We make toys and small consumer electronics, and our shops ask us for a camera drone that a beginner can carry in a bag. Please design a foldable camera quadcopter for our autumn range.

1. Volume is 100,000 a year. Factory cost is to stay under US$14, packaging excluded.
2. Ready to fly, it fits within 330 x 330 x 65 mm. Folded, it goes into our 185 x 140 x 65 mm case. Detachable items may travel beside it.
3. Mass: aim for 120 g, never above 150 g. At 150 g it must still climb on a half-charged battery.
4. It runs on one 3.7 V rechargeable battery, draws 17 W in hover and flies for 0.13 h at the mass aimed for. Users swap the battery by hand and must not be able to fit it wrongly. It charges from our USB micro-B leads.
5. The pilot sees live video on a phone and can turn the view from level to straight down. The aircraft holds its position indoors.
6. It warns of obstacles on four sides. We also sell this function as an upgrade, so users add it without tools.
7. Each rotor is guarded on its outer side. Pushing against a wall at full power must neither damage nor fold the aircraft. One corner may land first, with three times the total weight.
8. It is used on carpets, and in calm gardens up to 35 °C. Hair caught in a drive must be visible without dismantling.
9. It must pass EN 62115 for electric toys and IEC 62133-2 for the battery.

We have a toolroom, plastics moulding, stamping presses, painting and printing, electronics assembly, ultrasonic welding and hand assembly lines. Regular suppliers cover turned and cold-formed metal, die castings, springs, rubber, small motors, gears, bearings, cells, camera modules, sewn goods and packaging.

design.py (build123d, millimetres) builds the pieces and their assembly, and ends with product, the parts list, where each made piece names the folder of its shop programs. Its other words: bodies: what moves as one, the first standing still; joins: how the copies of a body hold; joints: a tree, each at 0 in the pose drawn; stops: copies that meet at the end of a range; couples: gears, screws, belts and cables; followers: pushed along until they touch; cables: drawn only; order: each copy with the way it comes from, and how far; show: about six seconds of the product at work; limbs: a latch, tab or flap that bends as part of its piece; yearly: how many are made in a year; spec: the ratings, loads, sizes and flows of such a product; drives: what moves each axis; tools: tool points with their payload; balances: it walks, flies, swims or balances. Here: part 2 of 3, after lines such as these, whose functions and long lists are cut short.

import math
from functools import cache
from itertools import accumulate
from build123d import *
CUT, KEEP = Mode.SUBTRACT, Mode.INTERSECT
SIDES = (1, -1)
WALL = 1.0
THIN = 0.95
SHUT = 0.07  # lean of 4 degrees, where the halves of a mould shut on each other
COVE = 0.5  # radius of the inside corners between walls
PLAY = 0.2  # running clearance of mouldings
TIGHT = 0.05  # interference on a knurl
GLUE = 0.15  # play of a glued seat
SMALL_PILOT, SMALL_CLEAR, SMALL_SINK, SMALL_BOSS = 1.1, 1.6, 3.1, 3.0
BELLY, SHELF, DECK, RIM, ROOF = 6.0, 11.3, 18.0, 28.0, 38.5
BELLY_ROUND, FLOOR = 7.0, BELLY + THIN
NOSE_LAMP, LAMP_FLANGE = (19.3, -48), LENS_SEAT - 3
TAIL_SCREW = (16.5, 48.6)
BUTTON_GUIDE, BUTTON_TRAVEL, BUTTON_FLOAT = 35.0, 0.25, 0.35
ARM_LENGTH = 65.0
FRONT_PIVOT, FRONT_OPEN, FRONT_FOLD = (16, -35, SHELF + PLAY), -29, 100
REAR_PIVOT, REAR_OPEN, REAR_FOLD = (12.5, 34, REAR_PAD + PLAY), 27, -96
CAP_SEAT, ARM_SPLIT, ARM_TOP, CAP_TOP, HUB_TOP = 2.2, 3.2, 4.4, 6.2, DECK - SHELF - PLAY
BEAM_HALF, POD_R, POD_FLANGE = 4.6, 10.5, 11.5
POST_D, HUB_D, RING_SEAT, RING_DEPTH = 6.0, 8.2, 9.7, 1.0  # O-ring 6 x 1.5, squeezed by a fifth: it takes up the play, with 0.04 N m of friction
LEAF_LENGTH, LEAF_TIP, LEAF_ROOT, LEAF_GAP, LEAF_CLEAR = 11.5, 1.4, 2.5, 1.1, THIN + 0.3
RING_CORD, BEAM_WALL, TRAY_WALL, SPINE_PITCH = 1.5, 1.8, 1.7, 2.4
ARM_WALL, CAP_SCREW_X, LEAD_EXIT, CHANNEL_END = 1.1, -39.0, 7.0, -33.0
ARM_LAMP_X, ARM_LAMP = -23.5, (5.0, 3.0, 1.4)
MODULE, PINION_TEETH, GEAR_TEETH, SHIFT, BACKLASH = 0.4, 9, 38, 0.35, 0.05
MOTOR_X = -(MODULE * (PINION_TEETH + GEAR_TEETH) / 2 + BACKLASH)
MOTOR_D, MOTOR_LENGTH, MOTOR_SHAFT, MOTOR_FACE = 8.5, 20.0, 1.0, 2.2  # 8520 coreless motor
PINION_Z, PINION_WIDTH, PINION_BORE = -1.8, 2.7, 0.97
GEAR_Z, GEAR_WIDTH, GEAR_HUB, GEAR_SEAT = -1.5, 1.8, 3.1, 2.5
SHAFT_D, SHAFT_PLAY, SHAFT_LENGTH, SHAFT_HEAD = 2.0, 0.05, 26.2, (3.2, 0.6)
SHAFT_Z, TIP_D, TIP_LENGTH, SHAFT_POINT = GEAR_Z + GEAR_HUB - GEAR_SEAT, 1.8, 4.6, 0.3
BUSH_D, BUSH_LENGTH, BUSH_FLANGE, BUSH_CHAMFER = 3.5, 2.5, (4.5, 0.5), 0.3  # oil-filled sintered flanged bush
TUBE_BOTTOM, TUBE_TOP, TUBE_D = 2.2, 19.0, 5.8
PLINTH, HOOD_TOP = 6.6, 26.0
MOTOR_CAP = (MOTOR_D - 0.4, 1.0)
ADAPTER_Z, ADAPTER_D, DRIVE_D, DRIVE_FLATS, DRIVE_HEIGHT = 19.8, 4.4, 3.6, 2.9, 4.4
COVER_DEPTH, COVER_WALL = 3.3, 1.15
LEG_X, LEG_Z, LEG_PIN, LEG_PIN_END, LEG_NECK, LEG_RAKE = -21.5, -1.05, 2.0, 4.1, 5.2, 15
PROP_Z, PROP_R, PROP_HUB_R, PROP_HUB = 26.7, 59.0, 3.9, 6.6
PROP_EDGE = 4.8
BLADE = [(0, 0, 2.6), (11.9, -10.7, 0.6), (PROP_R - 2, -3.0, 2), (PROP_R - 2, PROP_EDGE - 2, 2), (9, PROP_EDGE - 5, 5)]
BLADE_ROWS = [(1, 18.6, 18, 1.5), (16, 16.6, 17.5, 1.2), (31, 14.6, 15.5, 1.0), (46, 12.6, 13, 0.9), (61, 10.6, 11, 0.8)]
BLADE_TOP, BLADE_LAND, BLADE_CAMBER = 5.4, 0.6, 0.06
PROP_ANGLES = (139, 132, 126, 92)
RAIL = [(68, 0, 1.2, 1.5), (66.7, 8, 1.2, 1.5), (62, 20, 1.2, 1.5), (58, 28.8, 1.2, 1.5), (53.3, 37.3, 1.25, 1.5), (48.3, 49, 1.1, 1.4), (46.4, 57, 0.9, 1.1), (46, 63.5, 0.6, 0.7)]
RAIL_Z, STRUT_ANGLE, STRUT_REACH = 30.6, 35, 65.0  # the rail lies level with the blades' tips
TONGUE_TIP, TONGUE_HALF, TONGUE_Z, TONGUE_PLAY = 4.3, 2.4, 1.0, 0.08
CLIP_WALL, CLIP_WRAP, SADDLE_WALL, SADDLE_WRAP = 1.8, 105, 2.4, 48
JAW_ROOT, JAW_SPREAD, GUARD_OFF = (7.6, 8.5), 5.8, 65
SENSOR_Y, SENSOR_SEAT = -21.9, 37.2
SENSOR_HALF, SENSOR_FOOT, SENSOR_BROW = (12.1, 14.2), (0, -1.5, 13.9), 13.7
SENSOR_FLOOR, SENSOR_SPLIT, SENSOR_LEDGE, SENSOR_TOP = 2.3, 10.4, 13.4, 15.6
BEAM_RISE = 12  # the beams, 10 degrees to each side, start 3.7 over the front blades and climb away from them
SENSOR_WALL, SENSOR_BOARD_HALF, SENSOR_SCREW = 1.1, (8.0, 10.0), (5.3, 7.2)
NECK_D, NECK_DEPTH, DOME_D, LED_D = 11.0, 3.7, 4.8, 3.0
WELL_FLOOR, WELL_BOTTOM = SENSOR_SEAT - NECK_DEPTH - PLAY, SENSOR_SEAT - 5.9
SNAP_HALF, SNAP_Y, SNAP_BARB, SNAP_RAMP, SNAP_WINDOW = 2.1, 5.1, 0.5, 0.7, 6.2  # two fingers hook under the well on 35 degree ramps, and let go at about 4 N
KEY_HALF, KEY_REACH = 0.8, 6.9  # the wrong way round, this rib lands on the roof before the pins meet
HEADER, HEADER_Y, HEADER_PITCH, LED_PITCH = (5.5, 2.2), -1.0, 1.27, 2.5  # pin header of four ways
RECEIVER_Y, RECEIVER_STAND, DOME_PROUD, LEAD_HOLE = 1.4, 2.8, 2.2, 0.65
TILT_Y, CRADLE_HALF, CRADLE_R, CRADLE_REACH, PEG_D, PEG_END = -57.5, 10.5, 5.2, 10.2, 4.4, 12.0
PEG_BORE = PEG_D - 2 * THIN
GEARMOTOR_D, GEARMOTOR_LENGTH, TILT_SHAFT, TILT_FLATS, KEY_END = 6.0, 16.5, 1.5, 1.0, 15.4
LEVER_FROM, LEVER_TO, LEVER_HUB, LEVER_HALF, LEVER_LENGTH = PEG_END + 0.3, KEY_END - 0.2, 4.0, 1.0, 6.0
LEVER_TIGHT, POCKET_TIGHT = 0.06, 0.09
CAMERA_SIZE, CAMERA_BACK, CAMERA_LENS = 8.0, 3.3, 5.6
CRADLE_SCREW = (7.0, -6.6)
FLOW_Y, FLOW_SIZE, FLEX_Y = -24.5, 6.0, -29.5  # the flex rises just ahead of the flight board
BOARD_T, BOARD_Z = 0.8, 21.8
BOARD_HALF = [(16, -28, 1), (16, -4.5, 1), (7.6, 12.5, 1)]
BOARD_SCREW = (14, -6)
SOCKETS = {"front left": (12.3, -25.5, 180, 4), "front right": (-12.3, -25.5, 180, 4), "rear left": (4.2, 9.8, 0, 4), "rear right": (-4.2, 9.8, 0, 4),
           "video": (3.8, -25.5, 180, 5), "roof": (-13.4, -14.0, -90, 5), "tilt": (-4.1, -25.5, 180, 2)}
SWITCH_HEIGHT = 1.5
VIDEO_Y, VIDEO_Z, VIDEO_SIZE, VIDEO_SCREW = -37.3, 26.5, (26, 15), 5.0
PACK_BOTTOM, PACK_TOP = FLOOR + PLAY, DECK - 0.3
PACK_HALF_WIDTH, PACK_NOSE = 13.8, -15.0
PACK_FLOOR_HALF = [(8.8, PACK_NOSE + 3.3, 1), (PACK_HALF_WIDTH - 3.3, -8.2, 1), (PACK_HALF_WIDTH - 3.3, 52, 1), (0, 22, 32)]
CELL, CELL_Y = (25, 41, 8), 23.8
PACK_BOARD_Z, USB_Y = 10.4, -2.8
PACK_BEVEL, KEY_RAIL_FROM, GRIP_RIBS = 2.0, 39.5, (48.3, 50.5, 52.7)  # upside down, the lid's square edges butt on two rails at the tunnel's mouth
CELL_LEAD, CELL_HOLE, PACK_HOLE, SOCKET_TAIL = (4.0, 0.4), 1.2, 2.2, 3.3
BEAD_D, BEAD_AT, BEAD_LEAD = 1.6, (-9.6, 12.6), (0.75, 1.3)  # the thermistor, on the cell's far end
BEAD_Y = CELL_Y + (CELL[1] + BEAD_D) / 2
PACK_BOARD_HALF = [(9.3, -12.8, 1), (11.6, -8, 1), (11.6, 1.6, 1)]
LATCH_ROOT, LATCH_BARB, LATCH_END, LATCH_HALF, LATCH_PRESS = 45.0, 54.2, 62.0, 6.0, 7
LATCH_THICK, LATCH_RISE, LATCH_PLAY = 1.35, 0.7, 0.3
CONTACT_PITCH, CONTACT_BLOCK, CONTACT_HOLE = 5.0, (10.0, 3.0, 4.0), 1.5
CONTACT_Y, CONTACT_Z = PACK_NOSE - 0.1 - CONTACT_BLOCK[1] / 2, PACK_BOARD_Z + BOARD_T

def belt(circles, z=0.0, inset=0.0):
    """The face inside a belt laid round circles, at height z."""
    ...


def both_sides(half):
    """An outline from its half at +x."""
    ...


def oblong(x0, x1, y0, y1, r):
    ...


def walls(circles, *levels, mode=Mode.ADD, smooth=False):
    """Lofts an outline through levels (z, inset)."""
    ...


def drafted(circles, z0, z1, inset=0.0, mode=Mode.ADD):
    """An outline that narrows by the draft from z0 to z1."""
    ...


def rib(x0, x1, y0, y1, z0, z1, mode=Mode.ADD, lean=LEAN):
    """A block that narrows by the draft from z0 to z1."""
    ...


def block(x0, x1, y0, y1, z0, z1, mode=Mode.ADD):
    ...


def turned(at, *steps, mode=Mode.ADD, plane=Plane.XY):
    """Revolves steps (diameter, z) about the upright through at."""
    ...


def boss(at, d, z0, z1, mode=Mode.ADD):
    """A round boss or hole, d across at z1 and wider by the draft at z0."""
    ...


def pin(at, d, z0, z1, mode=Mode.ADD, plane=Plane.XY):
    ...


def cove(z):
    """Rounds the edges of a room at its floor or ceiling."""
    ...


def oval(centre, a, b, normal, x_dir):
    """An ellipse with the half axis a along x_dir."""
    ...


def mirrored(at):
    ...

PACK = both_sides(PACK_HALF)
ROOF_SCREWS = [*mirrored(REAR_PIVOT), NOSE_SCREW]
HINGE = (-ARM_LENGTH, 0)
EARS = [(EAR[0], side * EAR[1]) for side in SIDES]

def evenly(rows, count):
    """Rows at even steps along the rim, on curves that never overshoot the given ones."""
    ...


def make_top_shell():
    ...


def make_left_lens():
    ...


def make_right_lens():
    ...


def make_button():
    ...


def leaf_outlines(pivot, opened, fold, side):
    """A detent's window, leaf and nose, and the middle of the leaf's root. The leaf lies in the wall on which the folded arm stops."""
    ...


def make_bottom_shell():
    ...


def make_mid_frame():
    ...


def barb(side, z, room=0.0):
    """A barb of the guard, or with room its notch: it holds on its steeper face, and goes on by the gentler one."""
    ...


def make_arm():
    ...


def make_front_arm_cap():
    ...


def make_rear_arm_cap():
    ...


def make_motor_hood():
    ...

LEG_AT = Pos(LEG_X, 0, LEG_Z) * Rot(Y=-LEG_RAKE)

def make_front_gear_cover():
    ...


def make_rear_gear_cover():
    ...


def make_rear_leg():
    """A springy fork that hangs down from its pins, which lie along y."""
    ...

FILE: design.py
# ---------------------------------------------------------------- rotor drive

def gear_face(teeth, shift, thinner):
    """An involute wheel with a tooth on +x, 20 degrees pressure angle."""
    pressure = math.radians(20)
    pitch = MODULE * teeth / 2
    base, root, tip = pitch * math.cos(pressure), pitch + MODULE * (shift - 1.25), pitch + MODULE * (shift + 1)
    involute = lambda r: math.tan(a := math.acos(min(base / r, 1))) - a
    half = lambda r: (MODULE * (math.pi / 2 + 2 * shift * math.tan(pressure)) - thinner) / (2 * pitch) + involute(pitch) - involute(r)
    spot = lambda r, angle: (r * math.cos(angle), r * math.sin(angle))
    radii, edges = (root, (max(root, base) + tip) / 2, tip), []
    for k in range(teeth):
        middle, step = math.tau * k / teeth, math.tau / teeth
        rising, falling = [spot(r, middle - half(r)) for r in radii], [spot(r, middle + half(r)) for r in radii[::-1]]
        edges += [Edge.make_three_point_arc(*rising), Edge.make_line(rising[-1], falling[0]),
                  Edge.make_three_point_arc(*falling), Edge.make_line(falling[-1], spot(root, middle + step - half(root)))]
    return Face(Wire(edges))


def make_pinion():
    with BuildPart() as pinion:
        extrude(gear_face(PINION_TEETH, SHIFT, 0.03), PINION_WIDTH)
        turned((0, 0), (PINION_BORE, 0), (PINION_BORE, PINION_WIDTH - 0.3), (PINION_BORE + 0.3, PINION_WIDTH), mode=CUT)
    return pinion.part


def make_gear():
    with BuildPart() as gear:
        extrude(gear_face(GEAR_TEETH, -SHIFT, 0.03), GEAR_WIDTH)
        turned((0, 0), (11.8, THIN), (12, GEAR_WIDTH), mode=CUT)
        boss((0, 0), 5.2, THIN, GEAR_HUB)
        sunk = GEAR_HUB - GEAR_SEAT
        turned((0, 0), (SHAFT_HEAD[0] + PLAY, 0), (SHAFT_HEAD[0] + PLAY, sunk), (SHAFT_D + 0.3, sunk), (SHAFT_D - TIGHT, sunk + 0.3), (SHAFT_D - TIGHT, GEAR_HUB), mode=CUT)
        with PolarLocations(4.3, 5):
            Hole(1.1)
    return gear.part


def shaft_steps(journal):
    """The rotor shaft's diameters along its length."""
    (head, thick), neck = SHAFT_HEAD, SHAFT_LENGTH - TIP_LENGTH
    return [(head - 0.4, -thick), (head, 0.2 - thick), (head, 0), (SHAFT_D, 0), (SHAFT_D, GEAR_SEAT), (journal, GEAR_SEAT + 0.1), (journal, neck - 0.3),
            (TIP_D, neck), (TIP_D, SHAFT_LENGTH - SHAFT_POINT), (TIP_D - 2 * SHAFT_POINT, SHAFT_LENGTH)]


def make_rotor_shaft():
    """Ground between two knurls: one under the head for the gear, one on the tip, which passes the bushes, for the adapter."""
    with BuildPart() as shaft:
        turned((0, 0), *shaft_steps(SHAFT_D - SHAFT_PLAY))
    return shaft.part


def make_adapter():
    """Pressed home on the shaft's tip, it leaves the rotor 0.4 of end float."""
    shoulder, tip = PROP_Z - ADAPTER_Z, SHAFT_Z + SHAFT_LENGTH - ADAPTER_Z
    with BuildPart() as adapter:
        turned((0, 0), (ADAPTER_D - 0.15, 0), (ADAPTER_D, shoulder), (DRIVE_D, shoulder), (DRIVE_D - 0.1, shoulder + DRIVE_HEIGHT - 0.3), (DRIVE_D - 0.6, shoulder + DRIVE_HEIGHT))
        for side in SIDES:
            rib(-3, 3, side * DRIVE_FLATS / 2, side * 4, shoulder, shoulder + DRIVE_HEIGHT, CUT, -0.01)
        turned((0, 0), (SHAFT_D + 0.3, 0), (SHAFT_D + 0.1, tip - TIP_LENGTH), (TIP_D - TIGHT, tip - TIP_LENGTH + 0.4), (TIP_D - TIGHT, tip), mode=CUT)
        pin((0, 0), SMALL_PILOT, tip, shoulder + DRIVE_HEIGHT, CUT)
    return adapter.part


# ---------------------------------------------------------------- propeller and guard

def blade_line(radius, chord, pitch, lift=0.0, bulge=0.0):
    """Leading edge, middle and trailing edge of a blade's camber line."""
    front, fall = PROP_EDGE + 0.4, chord * math.tan(math.radians(pitch))
    return [(radius, front, BLADE_TOP + lift), (radius, front - chord / 2, BLADE_TOP - fall / 2 + BLADE_CAMBER * chord + lift + bulge), (radius, front - chord, BLADE_TOP - fall + lift)]


def blade_section(radius, chord, pitch, thick):
    upper, lower = (blade_line(radius, chord, pitch, way * BLADE_LAND / 2, way * (thick - BLADE_LAND) / 2) for way in SIDES)
    return Face(Wire([Edge.make_spline(upper), Edge.make_line(upper[-1], lower[-1]), Edge.make_spline(lower[::-1]), Edge.make_line(lower[0], upper[0])]))


@cache
def make_anticlockwise_propeller():
    seat = DRIVE_HEIGHT + 0.1
    with BuildPart() as propeller:
        with BuildPart() as blade:
            loft([blade_section(*row) for row in BLADE_ROWS])
            walls(BLADE, (-2, 0), (PROP_HUB + 2, 0), mode=KEEP)
        add(blade.part.rotate(Axis.Z, 180))
        turned((0, 0), (2 * PROP_HUB_R, 0), (2 * PROP_HUB_R - 0.15, PROP_HUB - 0.7), (2 * PROP_HUB_R - 1.3, PROP_HUB))
        with BuildPart(mode=CUT):  # seat of the adapter's flats
            turned((0, 0), (DRIVE_D + 0.5, 0), (DRIVE_D + 0.1, 0.3), (DRIVE_D, seat))
            for side in SIDES:
                rib(-3, 3, side * (DRIVE_FLATS + 0.1) / 2, side * 4, 0, seat, CUT, -0.01)
        turned((0, 0), (SMALL_CLEAR, seat), (SMALL_CLEAR, seat + WALL), (SMALL_SINK + 0.3, seat + WALL), (SMALL_SINK + 0.9, PROP_HUB), mode=CUT)
    return propeller.part


def make_clockwise_propeller():
    with BuildPart() as propeller:
        mirror(make_anticlockwise_propeller(), Plane.XZ)
    return propeller.part


CLIP_Z = ARM_SPLIT / 2
# Strut: radius, height, half width, half thickness; it keeps over 3 clear of the blades, and turns up into the rail
STRUT = [(POD_R + 0.6, CLIP_Z, 2.8, 1.4), (POD_R + 4.5, CLIP_Z + 0.3, 2.3, 1.9), (POD_R + 11, CLIP_Z + 2.3, 2.1, 1.85), (40, 12.2, 1.9, 1.55),
         (STRUT_REACH - 9, RAIL_Z - 10.3, 1.7, 1.25), (STRUT_REACH - 4.4, RAIL_Z - 6.9, 1.7, 1.15), (STRUT_REACH - 2.1, RAIL_Z - 2.8, 1.7, 1.05),
         (STRUT_REACH - 0.5, RAIL_Z + 0.6, 1.7, 0.55)]


def headings(stations):
    return [Vector(b[0] - a[0], b[1] - a[1]) for a, b in zip(stations[:1] + stations, stations[1:] + stations[-1:])]


@cache
def make_guard():
    rail, strut = evenly([(x, -y, a, b) for x, y, a, b in RAIL[:0:-1]] + RAIL, 27), evenly(STRUT, 26)
    low, high = PLAY / 2, ARM_SPLIT - PLAY / 2
    with BuildPart() as guard:
        for wall, wrap in ((CLIP_WALL, CLIP_WRAP), (SADDLE_WALL, SADDLE_WRAP)):  # the clip round the pod, stouter between the struts
            with BuildSketch(Plane.XZ):
                with Locations((POD_R + wall / 2, CLIP_Z)):
                    RectangleRounded(wall, high - low, 0.3)
            revolve(revolution_arc=wrap)
        extrude(barb(1, low + 0.3), high - low - 0.6, dir=(0, 0, 1))
        mirror(about=Plane.XZ)
        tongue = [(TONGUE_TIP, TONGUE_HALF - 0.5), (TONGUE_TIP + 0.6, TONGUE_HALF), (POD_R + 1, TONGUE_HALF)]
        extrude(Face(Wire.make_polygon([(x, side * y, TONGUE_Z) for side in SIDES for x, y in tongue[::side]])), high - TONGUE_Z, dir=(0, 0, 1))
        loft([oval((x, y, RAIL_Z), b, a, way, (0, 0, 1)) for (x, y, a, b), way in zip(rail, headings(rail))])
        ways = [(1, 0, 0), *((way.X, 0, way.Y) for way in headings(strut)[1:])]
        for side in SIDES:
            turn = Rot(Z=side * STRUT_ANGLE)
            loft([turn * oval((r, 0, z), a, b, way, (0, 1, 0)) for (r, z, a, b), way in zip(strut, ways)])
    return guard.part


# ---------------------------------------------------------------- obstacle sensor

SENSOR = oblong(-SENSOR_HALF[0], SENSOR_HALF[0], -SENSOR_HALF[1], SENSOR_HALF[1], 1.8)
SENSOR_SCREWS = [(side * SENSOR_SCREW[0], side * SENSOR_SCREW[1]) for side in SIDES]
SENSOR_BOARD = oblong(-SENSOR_BOARD_HALF[0], SENSOR_BOARD_HALF[0], -SENSOR_BOARD_HALF[1], SENSOR_BOARD_HALF[1], 1)
WINDOW_D, WINDOW_FROM, WINDOW_TO = LED_D + 2 * PLAY, 9, 16
EMITTER_Z = SENSOR_SPLIT - 3.5 * math.tan(math.radians(BEAM_RISE))
SENSOR_BOARD_Z = EMITTER_Z - 0.25 - BOARD_T
HEADER_PINS = [((k - 1.5) * HEADER_PITCH, HEADER_Y) for k in range(4)]
RECEIVER_PINS = [(k * HEADER_PITCH, RECEIVER_Y) for k in (-1, 0, 1)]


def emitter_windows():
    for plane in (Plane.YZ, Plane.XZ):
        for side in SIDES:
            pin((0, SENSOR_SPLIT), WINDOW_D, side * WINDOW_FROM, side * WINDOW_TO, CUT, plane)


def make_sensor_base():
    with BuildPart() as base:
        boss(SENSOR_FOOT, 2 * SENSOR_FOOT[2] - 0.1, SENSOR_FLOOR, 0)
        drafted(SENSOR, SENSOR_FLOOR, SENSOR_SPLIT)
        with BuildPart():  # spigot
            turned((0, 0), (NECK_D - 0.7, -NECK_DEPTH), (NECK_D - 0.1, 0.8 - NECK_DEPTH), (NECK_D, 0))
            boss((0, 0), NECK_D - 2.8, -NECK_DEPTH, 0, CUT)
            rib(-SNAP_HALF - 1.3, SNAP_HALF + 1.3, -NECK_D, NECK_D, -NECK_DEPTH, 0, CUT)
            rib(NECK_D / 2 - 0.9, KEY_REACH, -KEY_HALF, KEY_HALF, 0, -NECK_DEPTH)
        hook = WELL_BOTTOM - SENSOR_SEAT
        tip = hook - SNAP_RAMP - 1.6
        finger = [(SNAP_Y - 1.15, 0), (SNAP_Y - 0.08, 0), (SNAP_Y, hook), (SNAP_Y + SNAP_BARB, hook - SNAP_RAMP), (SNAP_Y + SNAP_BARB, hook - SNAP_RAMP - 0.5),
                  (SNAP_Y - 0.1, tip), (SNAP_Y - 1.05, tip)]
        for side in SIDES:
            with BuildPart():
                extrude(Face(Wire.make_polygon([(0, side * y, z) for y, z in finger])), SNAP_HALF + 1, both=True)
                rib(-SNAP_HALF, SNAP_HALF, -NECK_D, NECK_D, 0, tip, KEEP, SHUT)
            block(-SNAP_HALF, SNAP_HALF, side * finger[1][0], side * SNAP_WINDOW, 0, SENSOR_FLOOR, CUT)
        with BuildPart(mode=CUT):
            drafted(SENSOR, SENSOR_SPLIT, SENSOR_FLOOR + SENSOR_WALL, SENSOR_WALL)
            cove(SENSOR_FLOOR + SENSOR_WALL)
        with BuildPart(mode=CUT):
            drafted(SENSOR, SENSOR_SPLIT, SENSOR_WALL, SENSOR_WALL + 0.2)
            boss(SENSOR_FOOT, 2 * (SENSOR_FOOT[2] - 1.15), SENSOR_SPLIT, SENSOR_WALL, KEEP)
            cove(SENSOR_WALL)
        with Locations((0, HEADER_Y)):
            Box(HEADER[0] + 0.6, HEADER[1] + 0.6, 3 * SENSOR_WALL, mode=CUT)
        for at in SENSOR_SCREWS:
            boss(at, SMALL_SINK + 2 * SENSOR_WALL, SENSOR_WALL, SENSOR_BOARD_Z)
            turned(at, (SMALL_SINK + 0.2, 0), (SMALL_SINK, SENSOR_BOARD_Z - WALL), (SMALL_CLEAR, SENSOR_BOARD_Z - WALL), (SMALL_CLEAR, SENSOR_BOARD_Z), mode=CUT)
        emitter_windows()
    return base.part


def make_sensor_lid():
    def crown(wall, foot, r):
        ends = [(10.4, SENSOR_HALF[1] - 0.3, foot), (8.8, SENSOR_HALF[1] - 0.8, SENSOR_TOP - wall)]
        loft([belt(oblong(-x + wall, x - wall, -y + wall, y - wall, r), z) for x, y, z in ends], ruled=True)

    ceiling = SENSOR_LEDGE - SENSOR_WALL
    with BuildPart() as lid:
        drafted(SENSOR, SENSOR_SPLIT, SENSOR_LEDGE, -1)
        crown(0, SENSOR_LEDGE, 1.5)
        fillet(lid.faces().filter_by(Plane.XY).sort_by(Axis.Z)[1].inner_wires()[0].edges(), COVE)
        walls(SENSOR, (SENSOR_SPLIT, 0.05), (SENSOR_TOP, 0.4), mode=KEEP)
        with BuildPart():  # brows over the side emitters
            boss((0, 0), 2 * SENSOR_BROW, SENSOR_SPLIT, SENSOR_LEDGE)
            block(-SENSOR_BROW - 1, SENSOR_BROW + 1, -8, 8, 0, SENSOR_TOP, KEEP)
        with BuildPart(mode=CUT):
            walls(SENSOR, (SENSOR_SPLIT, SENSOR_WALL + 0.05), (ceiling, SENSOR_WALL + 0.15))
            cove(ceiling)
        with BuildPart(mode=CUT):
            crown(SENSOR_WALL, ceiling - COVE, 0.8)
            cove(SENSOR_TOP - SENSOR_WALL)
        for at in SENSOR_SCREWS:
            boss(at, SMALL_BOSS, SENSOR_TOP - 0.5, SENSOR_BOARD_Z + BOARD_T)
            pin(at, SMALL_PILOT, SENSOR_BOARD_Z, SENSOR_BOARD_Z + 5, CUT)
        # A tube down to the board screens the receiver from the emitters
        board, dome = SENSOR_BOARD_Z + BOARD_T, DOME_D + PLAY
        boss((0, 0), dome + 0.6 + 2 * WALL, SENSOR_TOP - 0.5, board)
        turned((0, 0), (dome + 0.6, board), (dome, SENSOR_TOP - SENSOR_WALL), (dome, SENSOR_TOP), mode=CUT)
        emitter_windows()
    return lid.part


def make_sensor_board():
    return bare_board(SENSOR_BOARD, [*((at, SMALL_CLEAR) for at in SENSOR_SCREWS), *((at, LEAD_HOLE) for at in HEADER_PINS + RECEIVER_PINS)])


# ---------------------------------------------------------------- camera cradle

def cradle_form(wall):
    nose = [(1.7 - CRADLE_REACH, CRADLE_R - 1.5, 1.5 - wall), (1.45 - CRADLE_REACH, -1, 1.5 - wall), (1.7 - CRADLE_REACH, 1.5 - CRADLE_R, 1.5 - wall)]
    with BuildPart() as form:
        extrude(Plane.YZ * belt([(0, 0, CRADLE_R - wall), *nose]), CRADLE_HALF + 1, both=True)
        drafted(oblong(-CRADLE_HALF, CRADLE_HALF, -CRADLE_REACH - 2, CRADLE_R + 2, 1.5), 0, CRADLE_R + 1, wall, KEEP)
    return form.part


@cache
def cradle_half(half):
    """The upper half takes the screws' threads, the lower half their heads."""
    with BuildPart() as cradle:
        add(cradle_form(0))
        pin((0, 0), PEG_D, -PEG_END, PEG_END, plane=Plane.YZ)
        split(bisect_by=Plane.XY)
        add(cradle_form(WALL), mode=CUT)
        for x in (-2.5, 6):  # saddles of the gearmotor
            rib(x - 0.55, x + 0.55, -1.8, 1.8, CRADLE_R - 0.7, 0)
        pin((0, 0), GEARMOTOR_D + 0.1, -4, 8, CUT, Plane.YZ)
        pin((0, 0), PEG_BORE, -PEG_END, PEG_END, CUT, Plane.YZ)
        pin((0, 0), CAMERA_LENS + GLUE, CRADLE_REACH - 2, CRADLE_REACH + 1, CUT, Plane.XZ)
        for at in mirrored(CRADLE_SCREW):
            if half == "upper":
                boss(at, SMALL_BOSS, CRADLE_R - 0.5, 0)
                pin(at, SMALL_PILOT, 0, 3.7, CUT)
            else:
                boss(at, SMALL_SINK + 1.7, CRADLE_R - 0.5, 0)
                turned(at, (SMALL_CLEAR, 0), (SMALL_CLEAR, WALL), (SMALL_SINK - 0.1, WALL), (SMALL_SINK, CRADLE_R), mode=CUT)
    return cradle.part


def make_upper_cradle():
    return cradle_half("upper")


def make_lower_cradle():
    return cradle_half("lower")


def make_tilt_lever():
    """Pressed onto the flats of the gearmotor's shaft and into the bottom shell's pocket, it holds the shaft without play."""
    bore, flats = TILT_SHAFT - LEVER_TIGHT, TILT_FLATS - LEVER_TIGHT
    tail = [(LEVER_HALF, 0), (LEVER_HALF, 0.8 - LEVER_LENGTH), (LEVER_HALF - 0.3, -LEVER_LENGTH)]
    with BuildPart() as lever:
        pin((0, 0), LEVER_HUB, LEVER_FROM, LEVER_TO, plane=Plane.YZ)
        extrude(Face(Wire.make_polygon([(LEVER_FROM, side * y, z) for side in SIDES for y, z in tail[::side]])), LEVER_TO - LEVER_FROM, dir=(1, 0, 0))
        with BuildPart(mode=CUT):
            pin((0, 0), bore, LEVER_FROM, LEVER_TO, plane=Plane.YZ)
            block(LEVER_FROM, LEVER_TO, -flats / 2, flats / 2, -bore, bore, KEEP)
        turned((0, 0), (bore + 0.3, LEVER_FROM), (flats - 0.1, LEVER_FROM + 0.4), mode=CUT, plane=Plane.YZ)
    return lever.part


# ---------------------------------------------------------------- battery pack and boards

PACK_SPLIT = PACK_TOP - THIN
USB_HALF, USB_HEIGHT = 4.65, 3.1
CONTACT_NOTCH_HALF, TAB_PLAY = CONTACT_BLOCK[0] / 2 + 0.5, 0.3
PACK_POSTS, LID_PINS = [(-9.5, -0.2), (6.6, -11.2)], [(9.4, -9.8), (-9.4, -9.8), (-6.6, 1.2)]
# Notches for the contacts, the charging socket and the latch: x and y from and to at the rim, and the height of the sill
TRAY_NOTCHES = [(-CONTACT_NOTCH_HALF, CONTACT_NOTCH_HALF, PACK_NOSE - 1, PACK_NOSE + 2, CONTACT_Z - 0.1),
                (PACK_HALF_WIDTH - 2, PACK_HALF_WIDTH + 1, USB_Y - USB_HALF, USB_Y + USB_HALF, PACK_BOARD_Z + 0.3),
                (-LATCH_HALF - 0.4, LATCH_HALF + 0.4, LATCH_BARB - 1, LATCH_END, PACK_SPLIT - 2.3)]


def make_pack_tray():
    floor = PACK_BOTTOM + THIN
    with BuildPart() as tray:
        walls(PACK, (PACK_BOTTOM, PACK_BEVEL - 0.05), (PACK_BOTTOM + PACK_BEVEL - 0.15, 0.1), (PACK_SPLIT, 0))
        with BuildPart(mode=CUT):
            loft([belt(both_sides(PACK_FLOOR_HALF), floor), belt(PACK, floor + 1.3, 1.02), belt(PACK, PACK_SPLIT, THIN)], ruled=True)
            for z in (floor, floor + 1.3):
                cove(z)
        for y in GRIP_RIBS:  # for the finger that draws the pack
            rib(-7, 7, y - 0.6, y + 0.6, PACK_BOTTOM, PACK_BOTTOM - 0.6, lean=0.3)
        for at in PACK_POSTS:
            boss(at, PACK_HOLE + 0.6, floor, PACK_BOARD_Z)
            turned(at, (PACK_HOLE - PLAY, PACK_BOARD_Z), (PACK_HOLE - PLAY, CONTACT_Z + 0.3), (PACK_HOLE - 0.8, CONTACT_Z + 0.6))
            boss((-at[0], at[1]), 1.6, floor, PACK_BOARD_Z)
        end = CELL_Y + CELL[1] / 2 + 0.3
        rib(-8, 8, end, end + 1.1, floor, floor + 4)
        for notch in TRAY_NOTCHES:
            rib(*notch[:4], PACK_SPLIT, notch[4], CUT, SHUT)
    return tray.part


def make_pack_lid():
    with BuildPart() as lid:
        walls(PACK, (PACK_SPLIT, 0), (PACK_TOP, 0.1))
        with BuildPart():  # lip
            walls(PACK, (PACK_SPLIT - 0.6, THIN + 0.1), (PACK_SPLIT, THIN + 0.05))
            walls(PACK, (PACK_SPLIT - 0.6, THIN + 0.85), (PACK_SPLIT, THIN + 0.9), mode=CUT)
            block(-LATCH_HALF - 2, LATCH_HALF + 2, LATCH_ROOT, LATCH_END, 0, PACK_TOP, CUT)
        for at in LID_PINS:  # hold the board down
            boss(at, 1.2, PACK_SPLIT, CONTACT_Z)
        # Tabs that close the tray's notches
        block(TAB_PLAY - CONTACT_NOTCH_HALF, CONTACT_NOTCH_HALF - TAB_PLAY, PACK_NOSE + 0.1, PACK_NOSE + 1.2, CONTACT_Z + CONTACT_BLOCK[2] + 0.1, PACK_SPLIT)
        block(PACK_HALF_WIDTH - 1.2, PACK_HALF_WIDTH - 0.1, USB_Y - USB_HALF + TAB_PLAY, USB_Y + USB_HALF - TAB_PLAY, CONTACT_Z + USB_HEIGHT, PACK_SPLIT)
        # Latch: a tongue on a cross bar, with a barb and a ridged thumb piece
        bar = CELL_Y + CELL[1] / 2 + 0.3
        rib(1.1 - PACK_HALF_WIDTH, PACK_HALF_WIDTH - 1.1, bar, bar + 1.4, PACK_SPLIT, PACK_SPLIT - 2.2)
        for side in SIDES:
            block(side * LATCH_HALF, side * (LATCH_HALF + 1.1), LATCH_ROOT + 1, LATCH_END, PACK_SPLIT, PACK_TOP, CUT)
        block(-LATCH_HALF, LATCH_HALF, bar + 0.5, LATCH_END, PACK_TOP - LATCH_THICK, PACK_TOP)
        for y, high in ((LATCH_END - 0.65, 1.3), (LATCH_END - 3, 0.5)):
            rib(-LATCH_HALF, LATCH_HALF, y - 0.65, y + 0.65, PACK_TOP, PACK_TOP + high, lean=0.1)
        catch = [(0, LATCH_BARB - 2.6, PACK_TOP), (0, LATCH_BARB, PACK_TOP), (0, LATCH_BARB, DECK + LATCH_RISE), (0, LATCH_BARB - 0.5, DECK + LATCH_RISE)]
        extrude(Face(Wire.make_polygon(catch)), LATCH_HALF - 1.5, both=True)
    return lid.part


def bare_board(outline, holes):
    with BuildPart() as board:
        extrude(belt(outline), BOARD_T)
        for at, d in holes:
            pin(at, d, 0, BOARD_T, CUT)
    return board.part

FLIGHT_BOARD, PACK_BOARD = both_sides(BOARD_HALF), both_sides(PACK_BOARD_HALF)
CONTACT_PINS, SOCKET_PINS = (mirrored((CONTACT_PITCH / 2, y)) for y in (CONTACT_Y, PACK_NOSE + SOCKET_TAIL))


def make_flight_board():
    return bare_board(FLIGHT_BOARD, [*((at, SMALL_CLEAR) for at in mirrored(BOARD_SCREW)), *((at, CONTACT_HOLE) for at in CONTACT_PINS)])


def make_pack_board():
    holes = ((PACK_POSTS, PACK_HOLE), (mirrored(CELL_LEAD), CELL_HOLE), (SOCKET_PINS, CONTACT_HOLE), (mirrored(BEAD_LEAD), LEAD_HOLE))
    return bare_board(PACK_BOARD, [(at, d) for places, d in holes for at in places])


# ---------------------------------------------------------------- bought parts

@cache
def make_screw(d, length):
    head, high = 1.9 * d, 0.83 * d
    with BuildPart() as screw:
        turned((0, 0), (0.3, -length), (d, 0.8 * d - length), (d, 0), (head, 0), (head, 0.57 * high), (0.7 * head, high))
        for a, b in ((0.55 * d, 0.14 * d), (0.14 * d, 0.55 * d)):
            block(-a, a, -b, b, 0.45 * high, high, CUT)
    return screw.part


def make_bush():
    flange, thick = BUSH_FLANGE
    with BuildPart() as bush:
        turned((0, 0), (flange, -thick), (flange, 0), (BUSH_D, 0), (BUSH_D, BUSH_LENGTH - BUSH_CHAMFER), (BUSH_D - BUSH_CHAMFER, BUSH_LENGTH))
        pin((0, 0), SHAFT_D, -thick, BUSH_LENGTH, CUT)
    return bush.part


def make_o_ring(bore, cord):
    with BuildPart() as ring:
        Torus((bore + cord) / 2, cord / 2)
    return ring.part


@cache
def make_led(bend=0):
    """Its leads may be bent by an angle at the flange."""
    with BuildPart() as led:
        turned((0, 0), (3.8, 0), (3.8, 1), (LED_D, 1), (LED_D, 5.15))
        fillet(led.edges().group_by(Axis.Z)[-1], 1.4)
        with Locations(Rot(X=bend) * Pos(Z=-1.9)), GridLocations(LED_PITCH, 0, 2, 1):
            Box(0.5, 0.5, 4.2)
    return led.part


def make_arm_lamp():
    long, wide, high = ARM_LAMP
    with BuildPart() as lamp:
        block(-long / 2, long / 2, -wide / 2, wide / 2, -0.6, 0)
        block(-0.4, 1.6, -0.6, 0.6, -high, -0.6)
    return lamp.part


def make_motor_can():
    cap, joint = MOTOR_CAP[0], MOTOR_LENGTH - MOTOR_CAP[1]
    with BuildPart() as can:
        turned((0, 0), (3.0, -0.6), (3.0, 0), (MOTOR_D - 0.6, 0), (MOTOR_D, 0.3), (MOTOR_D, joint), (cap, joint), (cap, MOTOR_LENGTH))
        pin((0, 0), MOTOR_SHAFT + 0.04, -0.6, 12, CUT)
    return can.part


def make_motor_shaft():
    with BuildPart() as shaft:
        tip = PINION_Z - MOTOR_FACE
        pin((0, 0), MOTOR_SHAFT, tip, 11.95)
        with Locations((0, 0, tip + PINION_WIDTH / 2)), PolarLocations(MOTOR_SHAFT / 2 - 0.05, 8):  # knurl
            Box(0.11, 0.11, PINION_WIDTH - 0.6, rotation=(0, 0, 45))
    return shaft.part


GEARMOTOR_FACE = CRADLE_HALF - WALL - 0.1


def make_gearmotor():
    with BuildPart() as case:
        pin((0, 0), GEARMOTOR_D, GEARMOTOR_FACE - GEARMOTOR_LENGTH, GEARMOTOR_FACE, plane=Plane.YZ)
        pin((0, 0), TILT_SHAFT + 0.04, GEARMOTOR_FACE - 4, GEARMOTOR_FACE, CUT, Plane.YZ)
    return case.part


def make_gearmotor_shaft():
    with BuildPart() as shaft:
        pin((0, 0), TILT_SHAFT, GEARMOTOR_FACE - 3.95, KEY_END - 0.2, plane=Plane.YZ)
        for side in SIDES:
            block(PEG_END - 0.2, KEY_END, side * TILT_FLATS / 2, side * 2, -1, 1, CUT)
    return shaft.part


def make_front_camera():
    half = CAMERA_SIZE / 2
    with BuildPart() as camera:
        block(-half, half, -CAMERA_BACK - 3.5, -CAMERA_BACK, -half, half)
        turned((0, 0), (CAMERA_LENS, CAMERA_BACK + 3.5), (CAMERA_LENS, CRADLE_REACH + 0.6), (4.2, CRADLE_REACH + 0.6), (2, CRADLE_REACH + 0.1), plane=Plane.XZ)
    return camera.part


def make_flow_camera():
    half = FLOW_SIZE / 2
    with BuildPart() as camera:
        block(-half, half, -half, half, 0, 3.4)
        pin((0, 0), 4.2, -0.7, 0)
    return camera.part


def make_video_module():
    x, y = (size / 2 for size in VIDEO_SIZE)
    with BuildPart() as module:
        add(bare_board(oblong(-x, x, -y, y, 1), [((0, side * VIDEO_SCREW), SMALL_CLEAR) for side in SIDES]))
        block(2.5, 11.5, -5.5, 5.5, BOARD_T, BOARD_T + 1.4)  # radio, under its shield
        block(-9, -3, -3, 3, BOARD_T, BOARD_T + 0.9)  # video encoder
        block(-12, -4, -7, -4, BOARD_T, BOARD_T + 1)  # flex sockets, both on top
        block(-9, -3, 4, 7, BOARD_T, BOARD_T + 1)
    return module.part


def make_cell():
    wide, long, high = CELL
    with BuildPart() as cell:
        block(-wide / 2, wide / 2, -long / 2, long / 2, 0, high)
        fillet(cell.edges().filter_by(Axis.Y), 2.5)
    return cell.part


def make_thermistor():
    with BuildPart() as bead:
        pin((0, 0), BEAD_D, 0, 3)
        fillet(bead.edges().filter_by(GeomType.CIRCLE), 0.6)
    return bead.part


def contact_blades(y0, y1, mode=Mode.ADD):
    for x, _ in CONTACT_PINS:
        block(x - 0.25, x + 0.25, y0, y1, 0.8, CONTACT_BLOCK[2] - 0.8, mode)


def make_battery_contacts():
    wide, deep, _ = CONTACT_BLOCK
    top = BOARD_Z - CONTACT_Z
    with BuildPart() as contacts:
        block(-wide / 2, wide / 2, -deep / 2, deep / 2, 0, top)
        contact_blades(0, deep / 2 + 3.6)
        for x, _ in CONTACT_PINS:
            pin((x, 0), CONTACT_HOLE - 0.1, top, top + BOARD_T + 0.8)
    return contacts.part


def make_pack_socket():
    wide, _, high = CONTACT_BLOCK
    with BuildPart() as socket:
        block(-wide / 2, wide / 2, 0, 4.5, 0, high)
        contact_blades(0, 3.8, CUT)
        for x, _ in SOCKET_PINS:  # soldered under the board
            pin((x, SOCKET_TAIL), CONTACT_HOLE - 0.1, -BOARD_T - 0.8, 0)
    return socket.part


PLUG_REACH, PLUG_Z, PLUG_PITCH = 2.25, 0.9, 1.2


def plug_form(ways, mode, grip=0.0):
    """The leads leave toward +y, and the rib on one side is its key."""
    half = ways * PLUG_PITCH / 2 + 0.2
    block(-half - grip, half + grip, -1.6, PLUG_REACH, 0.3, 1.55, mode)
    block(half, half + 0.3, -0.4, 0.8, 0.3, 1.55, mode)


@cache
def make_socket(ways):
    half = ways * PLUG_PITCH / 2 + 0.9
    with BuildPart() as socket:
        block(-half, half, -PLUG_REACH, PLUG_REACH, 0, 1.4)
        plug_form(ways, CUT)
    return socket.part


@cache
def make_plug(ways):
    with BuildPart() as plug:
        plug_form(ways, Mode.ADD, 0.02)
    return plug.part


def make_switch():
    with BuildPart() as switch:
        block(-2.6, 2.6, -2.6, 2.6, 0, 0.9)
        pin((0, 0), 2.1, 0.6 - BUTTON_TRAVEL, 0.9, CUT)
    return switch.part


def make_switch_plunger():
    with BuildPart() as plunger:
        pin((0, 0), 2.0, 0.6, SWITCH_HEIGHT)
    return plunger.part


def make_receiver():
    with BuildPart() as dome:
        pin((0, 0), DOME_D, RECEIVER_STAND, SENSOR_TOP - SENSOR_BOARD_Z - BOARD_T + DOME_PROUD)
        fillet(dome.edges().group_by(Axis.Z)[-1], DOME_D / 2 - 0.1)
        for at in RECEIVER_PINS:
            pin(at, LEAD_HOLE - GLUE, -BOARD_T - 0.8, RECEIVER_STAND)
    return dome.part


SOCKET_TOP, SOCKET_HEIGHT = -1.5, 4.4


def header_pins(mode):
    for x, _ in HEADER_PINS:
        block(x - 0.2, x + 0.2, -0.2, 0.2, SOCKET_TOP - 3, SENSOR_BOARD_Z + BOARD_T + 0.8, mode)


def make_sensor_header():
    with BuildPart() as header:
        block(-HEADER[0] / 2, HEADER[0] / 2, -HEADER[1] / 2, HEADER[1] / 2, SOCKET_TOP, SENSOR_BOARD_Z)
        header_pins(Mode.ADD)
    return header.part


def make_sensor_socket():
    with BuildPart() as socket:
        block(-HEADER[0] / 2, HEADER[0] / 2, -HEADER[1] / 2, HEADER[1] / 2, SOCKET_TOP - SOCKET_HEIGHT, SOCKET_TOP)
        header_pins(CUT)
    return socket.part


# ---------------------------------------------------------------- assembly

def arm_place(pivot, angle, side):
    return Pos(side * pivot[0], *pivot[1:]) * Rot(Z=90 - side * (90 - angle)) * Pos(ARM_LENGTH, 0)


CORNERS = ("front left", "front right", "rear left", "rear right")
ARMS = [arm_place(pivot, angle, side) for pivot, angle in ((FRONT_PIVOT, FRONT_OPEN), (REAR_PIVOT, REAR_OPEN)) for side in SIDES]
ROTORS = [Pos(arm.position) * Rot(Z=angle) for arm, angle in zip(ARMS, PROP_ANGLES)]
TURNS = (-1, 1, 1, -1)  # seen from above, 1 is anticlockwise
SENSOR_AT, TILT_AT, OVER = Pos(0, SENSOR_Y, SENSOR_SEAT), Pos(0, TILT_Y, DECK), Rot(Y=180)
BOARD_TOP = BOARD_Z + BOARD_T
SOCKETS_AT = {name: Pos(x, y, BOARD_TOP) * Rot(Z=angle) for name, (x, y, angle, _) in SOCKETS.items()}
WAYS = {name: ways for name, (*_, ways) in SOCKETS.items()}
HEADER_AT = SENSOR_AT * Pos(Y=HEADER_Y)
EMITTERS = [Rot(Z=90 * k) * Pos(SENSOR_BOARD_HALF[k % 2] + 0.1, 0, EMITTER_Z) * Rot(0, 90 - BEAM_RISE, 90) for k in range(4)]

if __name__ == "__main__":
    arm, hood, guard, gear, pinion = make_arm(), make_motor_hood(), make_guard(), make_gear(), make_pinion()
    shaft, bush, adapter, can, spindle = make_rotor_shaft(), make_bush(), make_adapter(), make_motor_can(), make_motor_shaft()
    ring, led = make_o_ring(POST_D, RING_CORD), make_led()
    clockwise, anticlockwise = make_clockwise_propeller(), make_anticlockwise_propeller()
    assembly = Compound(children=[
        Location() * make_mid_frame(),  # Mid frame-1
        Location() * make_top_shell(),  # Top shell-1
        Location() * make_bottom_shell(),  # Bottom shell-1
        Location() * make_left_lens(),  # Left lens-1
        Location() * make_right_lens(),  # Right lens-1
        *[Pos(*at, LAMP_FLANGE - 1) * led for at in mirrored(NOSE_LAMP)],  # Nose lamp
        Location() * make_button(),  # Button-1
        *[Pos(*at[:2], DECK - 1.8) * OVER * make_screw(1.7, 6) for at in mirrored(FRONT_PIVOT)],  # Body screw
        *[Pos(*at[:2], RIM - 1.8) * OVER * make_screw(1.7, 6) for at in ROOF_SCREWS],  # Body screw
        *[Pos(*at, DECK - 2) * OVER * make_screw(1.4, 6) for at in mirrored(TAIL_SCREW)],  # Tail screw
        Pos(Z=BOARD_Z) * make_flight_board(),  # Flight board-1
        *[Pos(*at, BOARD_TOP) * make_screw(1.4, 4) for at in mirrored(BOARD_SCREW)],  # Board screw
        *[Pos(0, VIDEO_Y + side * VIDEO_SCREW, VIDEO_Z + BOARD_T) * make_screw(1.4, 4) for side in SIDES],  # Board screw
        *[SOCKETS_AT[name] * make_socket(WAYS[name]) for name in CORNERS],  # Socket
        *[SOCKETS_AT[name] * make_plug(WAYS[name]) for name in CORNERS],  # Plug
        *[SOCKETS_AT[name] * make_socket(WAYS[name]) for name in ("video", "roof")],  # Five-way socket
        *[SOCKETS_AT[name] * make_plug(WAYS[name]) for name in ("video", "roof")],  # Five-way plug
        SOCKETS_AT["tilt"] * make_socket(WAYS["tilt"]),  # Two-way socket-1
        SOCKETS_AT["tilt"] * make_plug(WAYS["tilt"]),  # Two-way plug-1
        Pos(Z=BOARD_TOP) * make_switch(),  # Switch-1
        Pos(Z=BOARD_TOP) * make_switch_plunger(),  # Switch plunger-1
        Pos(0, CONTACT_Y, CONTACT_Z) * make_battery_contacts(),  # Battery contacts-1
        Pos(0, VIDEO_Y, VIDEO_Z) * make_video_module(),  # Video module-1
        Pos(0, FLOW_Y, FLOOR) * make_flow_camera(),  # Downward camera-1
        TILT_AT * make_upper_cradle(),  # Upper cradle-1
        TILT_AT * OVER * make_lower_cradle(),  # Lower cradle-1
        *[TILT_AT * Pos(*at, -WALL) * OVER * make_screw(1.4, 4) for at in mirrored(CRADLE_SCREW)],  # Cradle screw
        TILT_AT * make_front_camera(),  # Front camera-1
        TILT_AT * make_gearmotor(),  # Tilt gearmotor-1
        TILT_AT * make_gearmotor_shaft(),  # Tilt shaft-1
        TILT_AT * make_tilt_lever(),  # Tilt lever-1
        Location() * make_pack_tray(),  # Pack tray-1
        Location() * make_pack_lid(),  # Pack lid-1
        Pos(0, CELL_Y, PACK_BOTTOM + THIN) * make_cell(),  # Cell-1
        Pos(BEAD_AT[0], BEAD_Y, BEAD_AT[1] - 1.5) * make_thermistor(),  # Thermistor-1
        Pos(Z=PACK_BOARD_Z) * make_pack_board(),  # Pack board-1
        Pos(0, PACK_NOSE, CONTACT_Z) * make_pack_socket(),  # Pack socket-1
        SENSOR_AT * make_sensor_base(),  # Sensor base-1
        SENSOR_AT * make_sensor_lid(),  # Sensor lid-1
        SENSOR_AT * Pos(Z=SENSOR_BOARD_Z) * make_sensor_board(),  # Sensor board-1
        *[SENSOR_AT * at * make_led(BEAM_RISE) for at in EMITTERS],  # Emitter
        SENSOR_AT * Pos(Z=SENSOR_BOARD_Z + BOARD_T) * make_receiver(),  # Receiver-1
        HEADER_AT * make_sensor_header(),  # Sensor header-1
        HEADER_AT * make_sensor_socket(),  # Sensor socket-1
        *[SENSOR_AT * Pos(*at, SENSOR_BOARD_Z - WALL) * OVER * make_screw(1.4, 5) for at in SENSOR_SCREWS],  # Sensor screw
        *[at * arm for at in ARMS],  # Arm
        *[at * Pos(*HINGE, (RING_DEPTH - PLAY) / 2) * ring for at in ARMS],  # Friction ring
        *[at * make_front_arm_cap() for at in ARMS[:2]],  # Front arm cap
        *[at * make_rear_arm_cap() for at in ARMS[2:]],  # Rear arm cap
        *[at * Pos(CAP_SCREW_X, 0, CAP_SEAT - WALL) * OVER * make_screw(1.4, 4) for at in ARMS],  # Cap screw
        *[at * hood for at in ARMS],  # Motor hood
        *[at * Pos(*ear, PLINTH + WALL) * make_screw(1.4, 4) for at in ARMS for ear in EARS],  # Hood screw
        *[at * make_front_gear_cover() for at in ARMS[:2]],  # Front gear cover
        *[at * make_rear_gear_cover() for at in ARMS[2:]],  # Rear gear cover
        *[at * Pos(*ear, -COVER_WALL) * OVER * make_screw(1.4, 4) for at in ARMS for ear in EARS],  # Cover screw
        *[at * LEG_AT * make_rear_leg() for at in ARMS[2:]],  # Rear leg
        *[at * Pos(ARM_LAMP_X, 0, ARM_TOP - WALL) * make_arm_lamp() for at in ARMS],  # Arm lamp
        *[at * Pos(MOTOR_X, 0, MOTOR_FACE) * can for at in ARMS],  # Motor
        *[at * Pos(MOTOR_X, 0, MOTOR_FACE) * spindle for at in ARMS],  # Motor shaft
        *[at * Pos(MOTOR_X, 0, PINION_Z) * pinion for at in ARMS],  # Pinion
        *[at * Pos(Z=GEAR_Z) * Rot(Z=180 / GEAR_TEETH) * gear for at in ARMS],  # Gear
        *[at * Pos(Z=TUBE_BOTTOM) * bush for at in ARMS],  # Bush
        *[at * Pos(Z=TUBE_TOP) * OVER * bush for at in ARMS],  # Bush
        *[at * Pos(Z=SHAFT_Z) * shaft for at in ROTORS],  # Rotor shaft
        *[at * Pos(Z=ADAPTER_Z) * adapter for at in ROTORS],  # Adapter
        *[at * Pos(Z=PROP_Z) * clockwise for at, turn in zip(ROTORS, TURNS) if turn < 0],  # Clockwise propeller
        *[at * Pos(Z=PROP_Z) * anticlockwise for at, turn in zip(ROTORS, TURNS) if turn > 0],  # Anticlockwise propeller
        *[at * Pos(Z=PROP_Z + DRIVE_HEIGHT + 0.1 + WALL) * make_screw(1.4, 5) for at in ROTORS],  # Propeller screw
        *[at * guard for at in ARMS],  # Guard
    ])


# ---------------------------------------------------------------- product

UP, DOWN = [0, 0, 1], [0, 0, -1]
BLUE, BLACK, GREY = "#38485f paint", "#17191b plastic", "#26292c plastic"
SMOKED = "#1b1e20 plastic"  # dark, but it lets the lamps' light through


def made(name, material, finish):
    return {name: {"folder": name.lower().replace(" ", "_"), "material": material, "finish": finish}}


def bought(name, what, material, finish, grams):
    return {name: {"bought": what, "material": material, "finish": finish, "grams": grams}}


def copies(name, *numbers):
    return [f"{name}-{n}" for n in numbers]


def spot(place, *point):
    return [round(v, 3) for v in (place * Pos(*point)).position]


def way(place, *direction):
    return [round(v, 4) for v in (place * Pos(*direction)).position - place.position]


def put(names, source=None, travel=0):
    names = [names] if isinstance(names, str) else names
    return {"put": names, "from": source, "travel": travel} if source else {"put": names}


def leaf_limb(front, side):
    """The box round a detent's leaf, and its root."""
    pivot, opened, fold = (FRONT_PIVOT, FRONT_OPEN, FRONT_FOLD) if front else (REAR_PIVOT, REAR_OPEN, REAR_FOLD)
    _, leaf, nose, root = leaf_outlines(pivot, opened, fold, side)
    inner, tip = min(abs(x) for x, _, _ in leaf), max((y for _, y, _ in leaf + nose), key=lambda y: abs(y - root[1]))
    ahead, low = math.copysign(1, tip - root[1]), (BELLY if front else DECK) + LEAF_CLEAR
    xs, ys = sorted((side * (inner - 0.6), root[0] + side * 1.5)), sorted((root[1] + 0.8 * ahead, tip + 0.5 * ahead))
    return {"box": [[xs[0], ys[0], low - 0.15], [xs[1], ys[1], pivot[2] + HUB_TOP]], "at": [*root, pivot[2] + ARM_SPLIT]}


MOTOR = "8520 coreless brushed motor 3.7 V 2.3 A, 0.42 ohm, 50000 rpm free, knurled shaft"  # sold in two senses of turning
GEARMOTOR = "geared DC motor 6 mm, 136:1, 3 V, 30 mA free, 0.2 A stalled"
SWITCH = "tactile switch 5.2 x 5.2 x 1.5, 1.6 N"
pieces = {
    **made("Top shell", "ABS", BLUE), **made("Mid frame", "ABS", GREY), **made("Bottom shell", "ABS", GREY), **made("Button", "ABS", BLUE),
    **made("Left lens", "PC", SMOKED), **made("Right lens", "PC", SMOKED),
    **made("Sensor base", "ABS", BLACK), **made("Sensor lid", "ABS", BLACK), **made("Upper cradle", "ABS", BLACK), **made("Lower cradle", "ABS", BLACK),
    **made("Pack tray", "ABS", GREY), **made("Pack lid", "ABS", GREY),
    **made("Flight board", "FR4", "green"), **made("Sensor board", "FR4", "green"), **made("Pack board", "FR4", "green"),
    **made("Arm", "ABS", BLACK), **made("Front arm cap", "ABS", BLUE), **made("Rear arm cap", "ABS", BLUE), **made("Motor hood", "PC", "clear"),
    **made("Front gear cover", "PC", "clear"), **made("Rear gear cover", "PC", "clear"), **made("Rear leg", "PC", "clear"),
    **made("Pinion", "PA6", "white plastic"), **made("Gear", "acetal (POM)", "white plastic"), **made("Tilt lever", "acetal (POM)", "white plastic"),
    **made("Rotor shaft", "stainless steel 304", "stainless steel"), **made("Adapter", "PA6", BLACK),
    **made("Clockwise propeller", "PP", BLACK), **made("Anticlockwise propeller", "PP", BLACK), **made("Guard", "PP", GREY),
    "Body screw": {"bought": "TAPPING 1.7x6"}, "Tail screw": {"bought": "TAPPING 1.4x6"},
    **{f"{name} screw": {"bought": "TAPPING 1.4x4"} for name in ("Board", "Cradle", "Cap", "Hood", "Cover")},
    **{f"{name} screw": {"bought": "TAPPING 1.4x5"} for name in ("Sensor", "Propeller")},
    "Friction ring": {"bought": "ORING 6x1.5"},
    **bought("Bush", "oil-filled sintered bronze flanged bush 2 x 3.5 x 3", "sintered bronze", "bronze", 0.14),
    **bought("Nose lamp", "white lamp, 3 mm LED 3 V 10 mA", "epoxy", "clear", 0.1), **bought("Arm lamp", "position lamp, LED on a strip 5 x 3, 2 V 10 mA", "FR4", "white plastic", 0.02),
    **bought("Emitter", "infrared emitter, 3 mm LED 940 nm 1.3 V 20 mA", "epoxy", "#3a3f4a plastic", 0.1),
    **bought("Receiver", "infrared receiver 38 kHz 3 V, 5 mm dome", "epoxy", "#08090a plastic", 0.2),
    **bought("Motor", MOTOR, "steel", "nickel", 4.9), **bought("Motor shaft", MOTOR, "steel", "steel", 0.1),
    **bought("Tilt gearmotor", GEARMOTOR, "steel", "nickel", 1.2), **bought("Tilt shaft", GEARMOTOR, "steel", "steel", 0.1),
    **bought("Front camera", "camera module 8 x 8, 720p, with flex 2 wide", "plastic", BLACK, 0.5),
    **bought("Downward camera", "optical-flow camera module 6 x 6, with flex 2 wide", "plastic", BLACK, 0.2),
    **bought("Video module", "Wi-Fi video module for two cameras, 3.7 V 0.9 W", "FR4", "#1d4f8c plastic", 1.5),
    **bought("Cell", "lithium polymer pouch cell 802541, 3.7 V 700 mAh 25 C", "aluminium laminate", "aluminium", 16),
    **bought("Thermistor", "NTC thermistor 10 kohm, 1.6 mm bead on leads", "epoxy", BLACK, 0.03),
    **bought("Battery contacts", "battery blade header, 2 poles, 5 mm pitch, 10 A", "PA6", BLACK, 0.5),
    **bought("Pack socket", "battery blade socket, 2 poles, 5 mm pitch, 10 A", "PA6", BLACK, 0.3),
    **bought("Socket", "Pico-EZmate socket, 4 ways, 2.5 A", "PA6", "#2a2a2a plastic", 0.04), **bought("Plug", "Pico-EZmate plug, 4 ways, 2.5 A", "PA6", "white plastic", 0.03),
    **bought("Five-way socket", "Pico-EZmate socket, 5 ways, 2.5 A", "PA6", "#2a2a2a plastic", 0.05),
    **bought("Five-way plug", "Pico-EZmate plug, 5 ways, 2.5 A", "PA6", "white plastic", 0.04),
    **bought("Two-way socket", "Pico-EZmate socket, 2 ways, 2.5 A", "PA6", "#2a2a2a plastic", 0.03),
    **bought("Two-way plug", "Pico-EZmate plug, 2 ways, 2.5 A", "PA6", "white plastic", 0.02),
    **bought("Sensor header", "pin header plug 1.27 mm, 4 ways", "PA6", BLACK, 0.1), **bought("Sensor socket", "pin socket 1.27 mm, 4 ways", "PA6", BLACK, 0.1),
    **bought("Switch", SWITCH, "PA6", BLACK, 0.05), **bought("Switch plunger", SWITCH, "brass", "brass", 0.02),
}

bodies = {
    "frame": ["Mid frame-1"],
    "camera": ["Upper cradle-1", "Lower cradle-1", "Front camera-1", "Tilt gearmotor-1", *copies("Cradle screw", 1, 2)],
    "battery": ["Pack tray-1", "Pack lid-1", "Cell-1", "Thermistor-1", "Pack board-1", "Pack socket-1"],
    "button": ["Button-1", "Switch plunger-1"],  # the button only lies on the plunger, and its float takes up the tolerances
}
BOARD_SOCKETS = [*copies("Socket", 1, 2, 3, 4), *copies("Five-way socket", 1, 2), "Two-way socket-1"]
BOARD_PLUGS = [*copies("Plug", 1, 2, 3, 4), *copies("Five-way plug", 1, 2), "Two-way plug-1"]
joins = [
    ["Left lens-1", "Top shell-1", "glue"], ["Right lens-1", "Top shell-1", "glue"],
    *([lamp, "Top shell-1", "glue"] for lamp in copies("Nose lamp", 1, 2)),
    ["Sensor socket-1", "Top shell-1", "glue"], ["Sensor base-1", "Top shell-1", "snap"],
    *([part, "Sensor board-1", "solder"] for part in ("Receiver-1", "Sensor header-1", *copies("Emitter", 1, 2, 3, 4))),
    *([part, "Flight board-1", "solder"] for part in ("Switch-1", "Battery contacts-1", *BOARD_SOCKETS)),
    *([plug, socket, "press"] for plug, socket in zip(BOARD_PLUGS, BOARD_SOCKETS)),  # held by their friction locks
    ["Downward camera-1", "Bottom shell-1", "glue"], ["Tilt gearmotor-1", "Lower cradle-1", "glue"], ["Front camera-1", "Lower cradle-1", "glue"],
    ["Tilt lever-1", "Tilt shaft-1", "press"], ["Tilt lever-1", "Bottom shell-1", "press"],
    ["Cell-1", "Pack tray-1", "glue"], ["Thermistor-1", "Cell-1", "glue"],
    ["Pack socket-1", "Pack board-1", "solder"],
    ["Pack lid-1", "Pack tray-1", "weld"],  # by ultrasound, without its energy director
]
joints = [
    # The gearmotor's case turns with the camera, on pegs in damping grease. The pilot inches it in short pulses;
    # a series resistor keeps its push on either stop to 8 mN m
    {"name": "camera tilt", "type": "hinge", "on": "frame", "moves": "camera", "at": [0, TILT_Y, DECK], "axis": [1, 0, 0], "range": [0, 90]},
    {"name": "button", "type": "slide", "on": "frame", "moves": "button", "at": [0, 0, ROOF], "axis": DOWN, "range": [-BUTTON_FLOAT, BUTTON_TRAVEL],
     "holds_by": ["Switch plunger-1", "Switch-1"]},
    # The latch's square barb stands 0.7 into the mid frame, and 4 N on the thumb piece free it
    {"name": "battery", "type": "slide", "on": "frame", "moves": "battery", "at": [0, CELL_Y, CONTACT_Z], "axis": [0, 1, 0], "range": [0, 72], "comes_out": True,
     "after": {"battery latch": LATCH_PRESS}, "holds_by": ["Pack lid-1", "Mid frame-1"]},
]
stops = [{"joint": "button", "at": -BUTTON_FLOAT, "between": ["Button-1", "Top shell-1"]},
         {"joint": "button", "at": BUTTON_TRAVEL, "between": ["Switch plunger-1", "Switch-1"]},
         {"joint": "battery", "at": 0, "between": ["Pack tray-1", "Bottom shell-1"]},
         {"joint": "camera tilt", "at": 0, "between": ["Upper cradle-1", "Mid frame-1"]},
         {"joint": "camera tilt", "at": 90, "between": ["Lower cradle-1", "Bottom shell-1"]}]
drives = [{"joint": "camera tilt", "by": ["Tilt shaft-1", "Tilt gearmotor-1"], "rated": 0.005, "peak": 0.008, "speed": 90}]
limbs = [{"name": "battery latch", "of": "Pack lid-1", "box": [[-LATCH_HALF - 0.5, LATCH_ROOT + 1.1, PACK_SPLIT - 1], [LATCH_HALF + 0.5, LATCH_END + 1, DECK + 2]],
          "at": [0, LATCH_ROOT, PACK_TOP - LATCH_THICK / 2], "axis": [-1, 0, 0], "range": [0, LATCH_PRESS]}]
couples, followers, arm_steps, last_steps = [], [], [], []

# To fold it, the guards come off, the propellers are turned clear and the rear legs go up; the rear arms fold first.
STOWED = (FRONT_OPEN + 38, -FRONT_OPEN - 38, REAR_OPEN, -REAR_OPEN)
PARKED = {f"{corner} rotor": turn * (stowed - angle) % 180 for corner, turn, stowed, angle in zip(CORNERS, TURNS, STOWED, PROP_ANGLES)}
FOLDED = {f"{corner} fold": abs(fold) for corner, fold in zip(CORNERS, (FRONT_FOLD, FRONT_FOLD, REAR_FOLD, REAR_FOLD))}
UNGUARDED = {f"{corner} guard": GUARD_OFF for corner in CORNERS}
LEGS_UP = {f"{corner} leg": 90 + LEG_RAKE for corner in CORNERS[2:]}
PROPELLERS = ("Clockwise propeller-1", "Anticlockwise propeller-1", "Anticlockwise propeller-2", "Clockwise propeller-2")
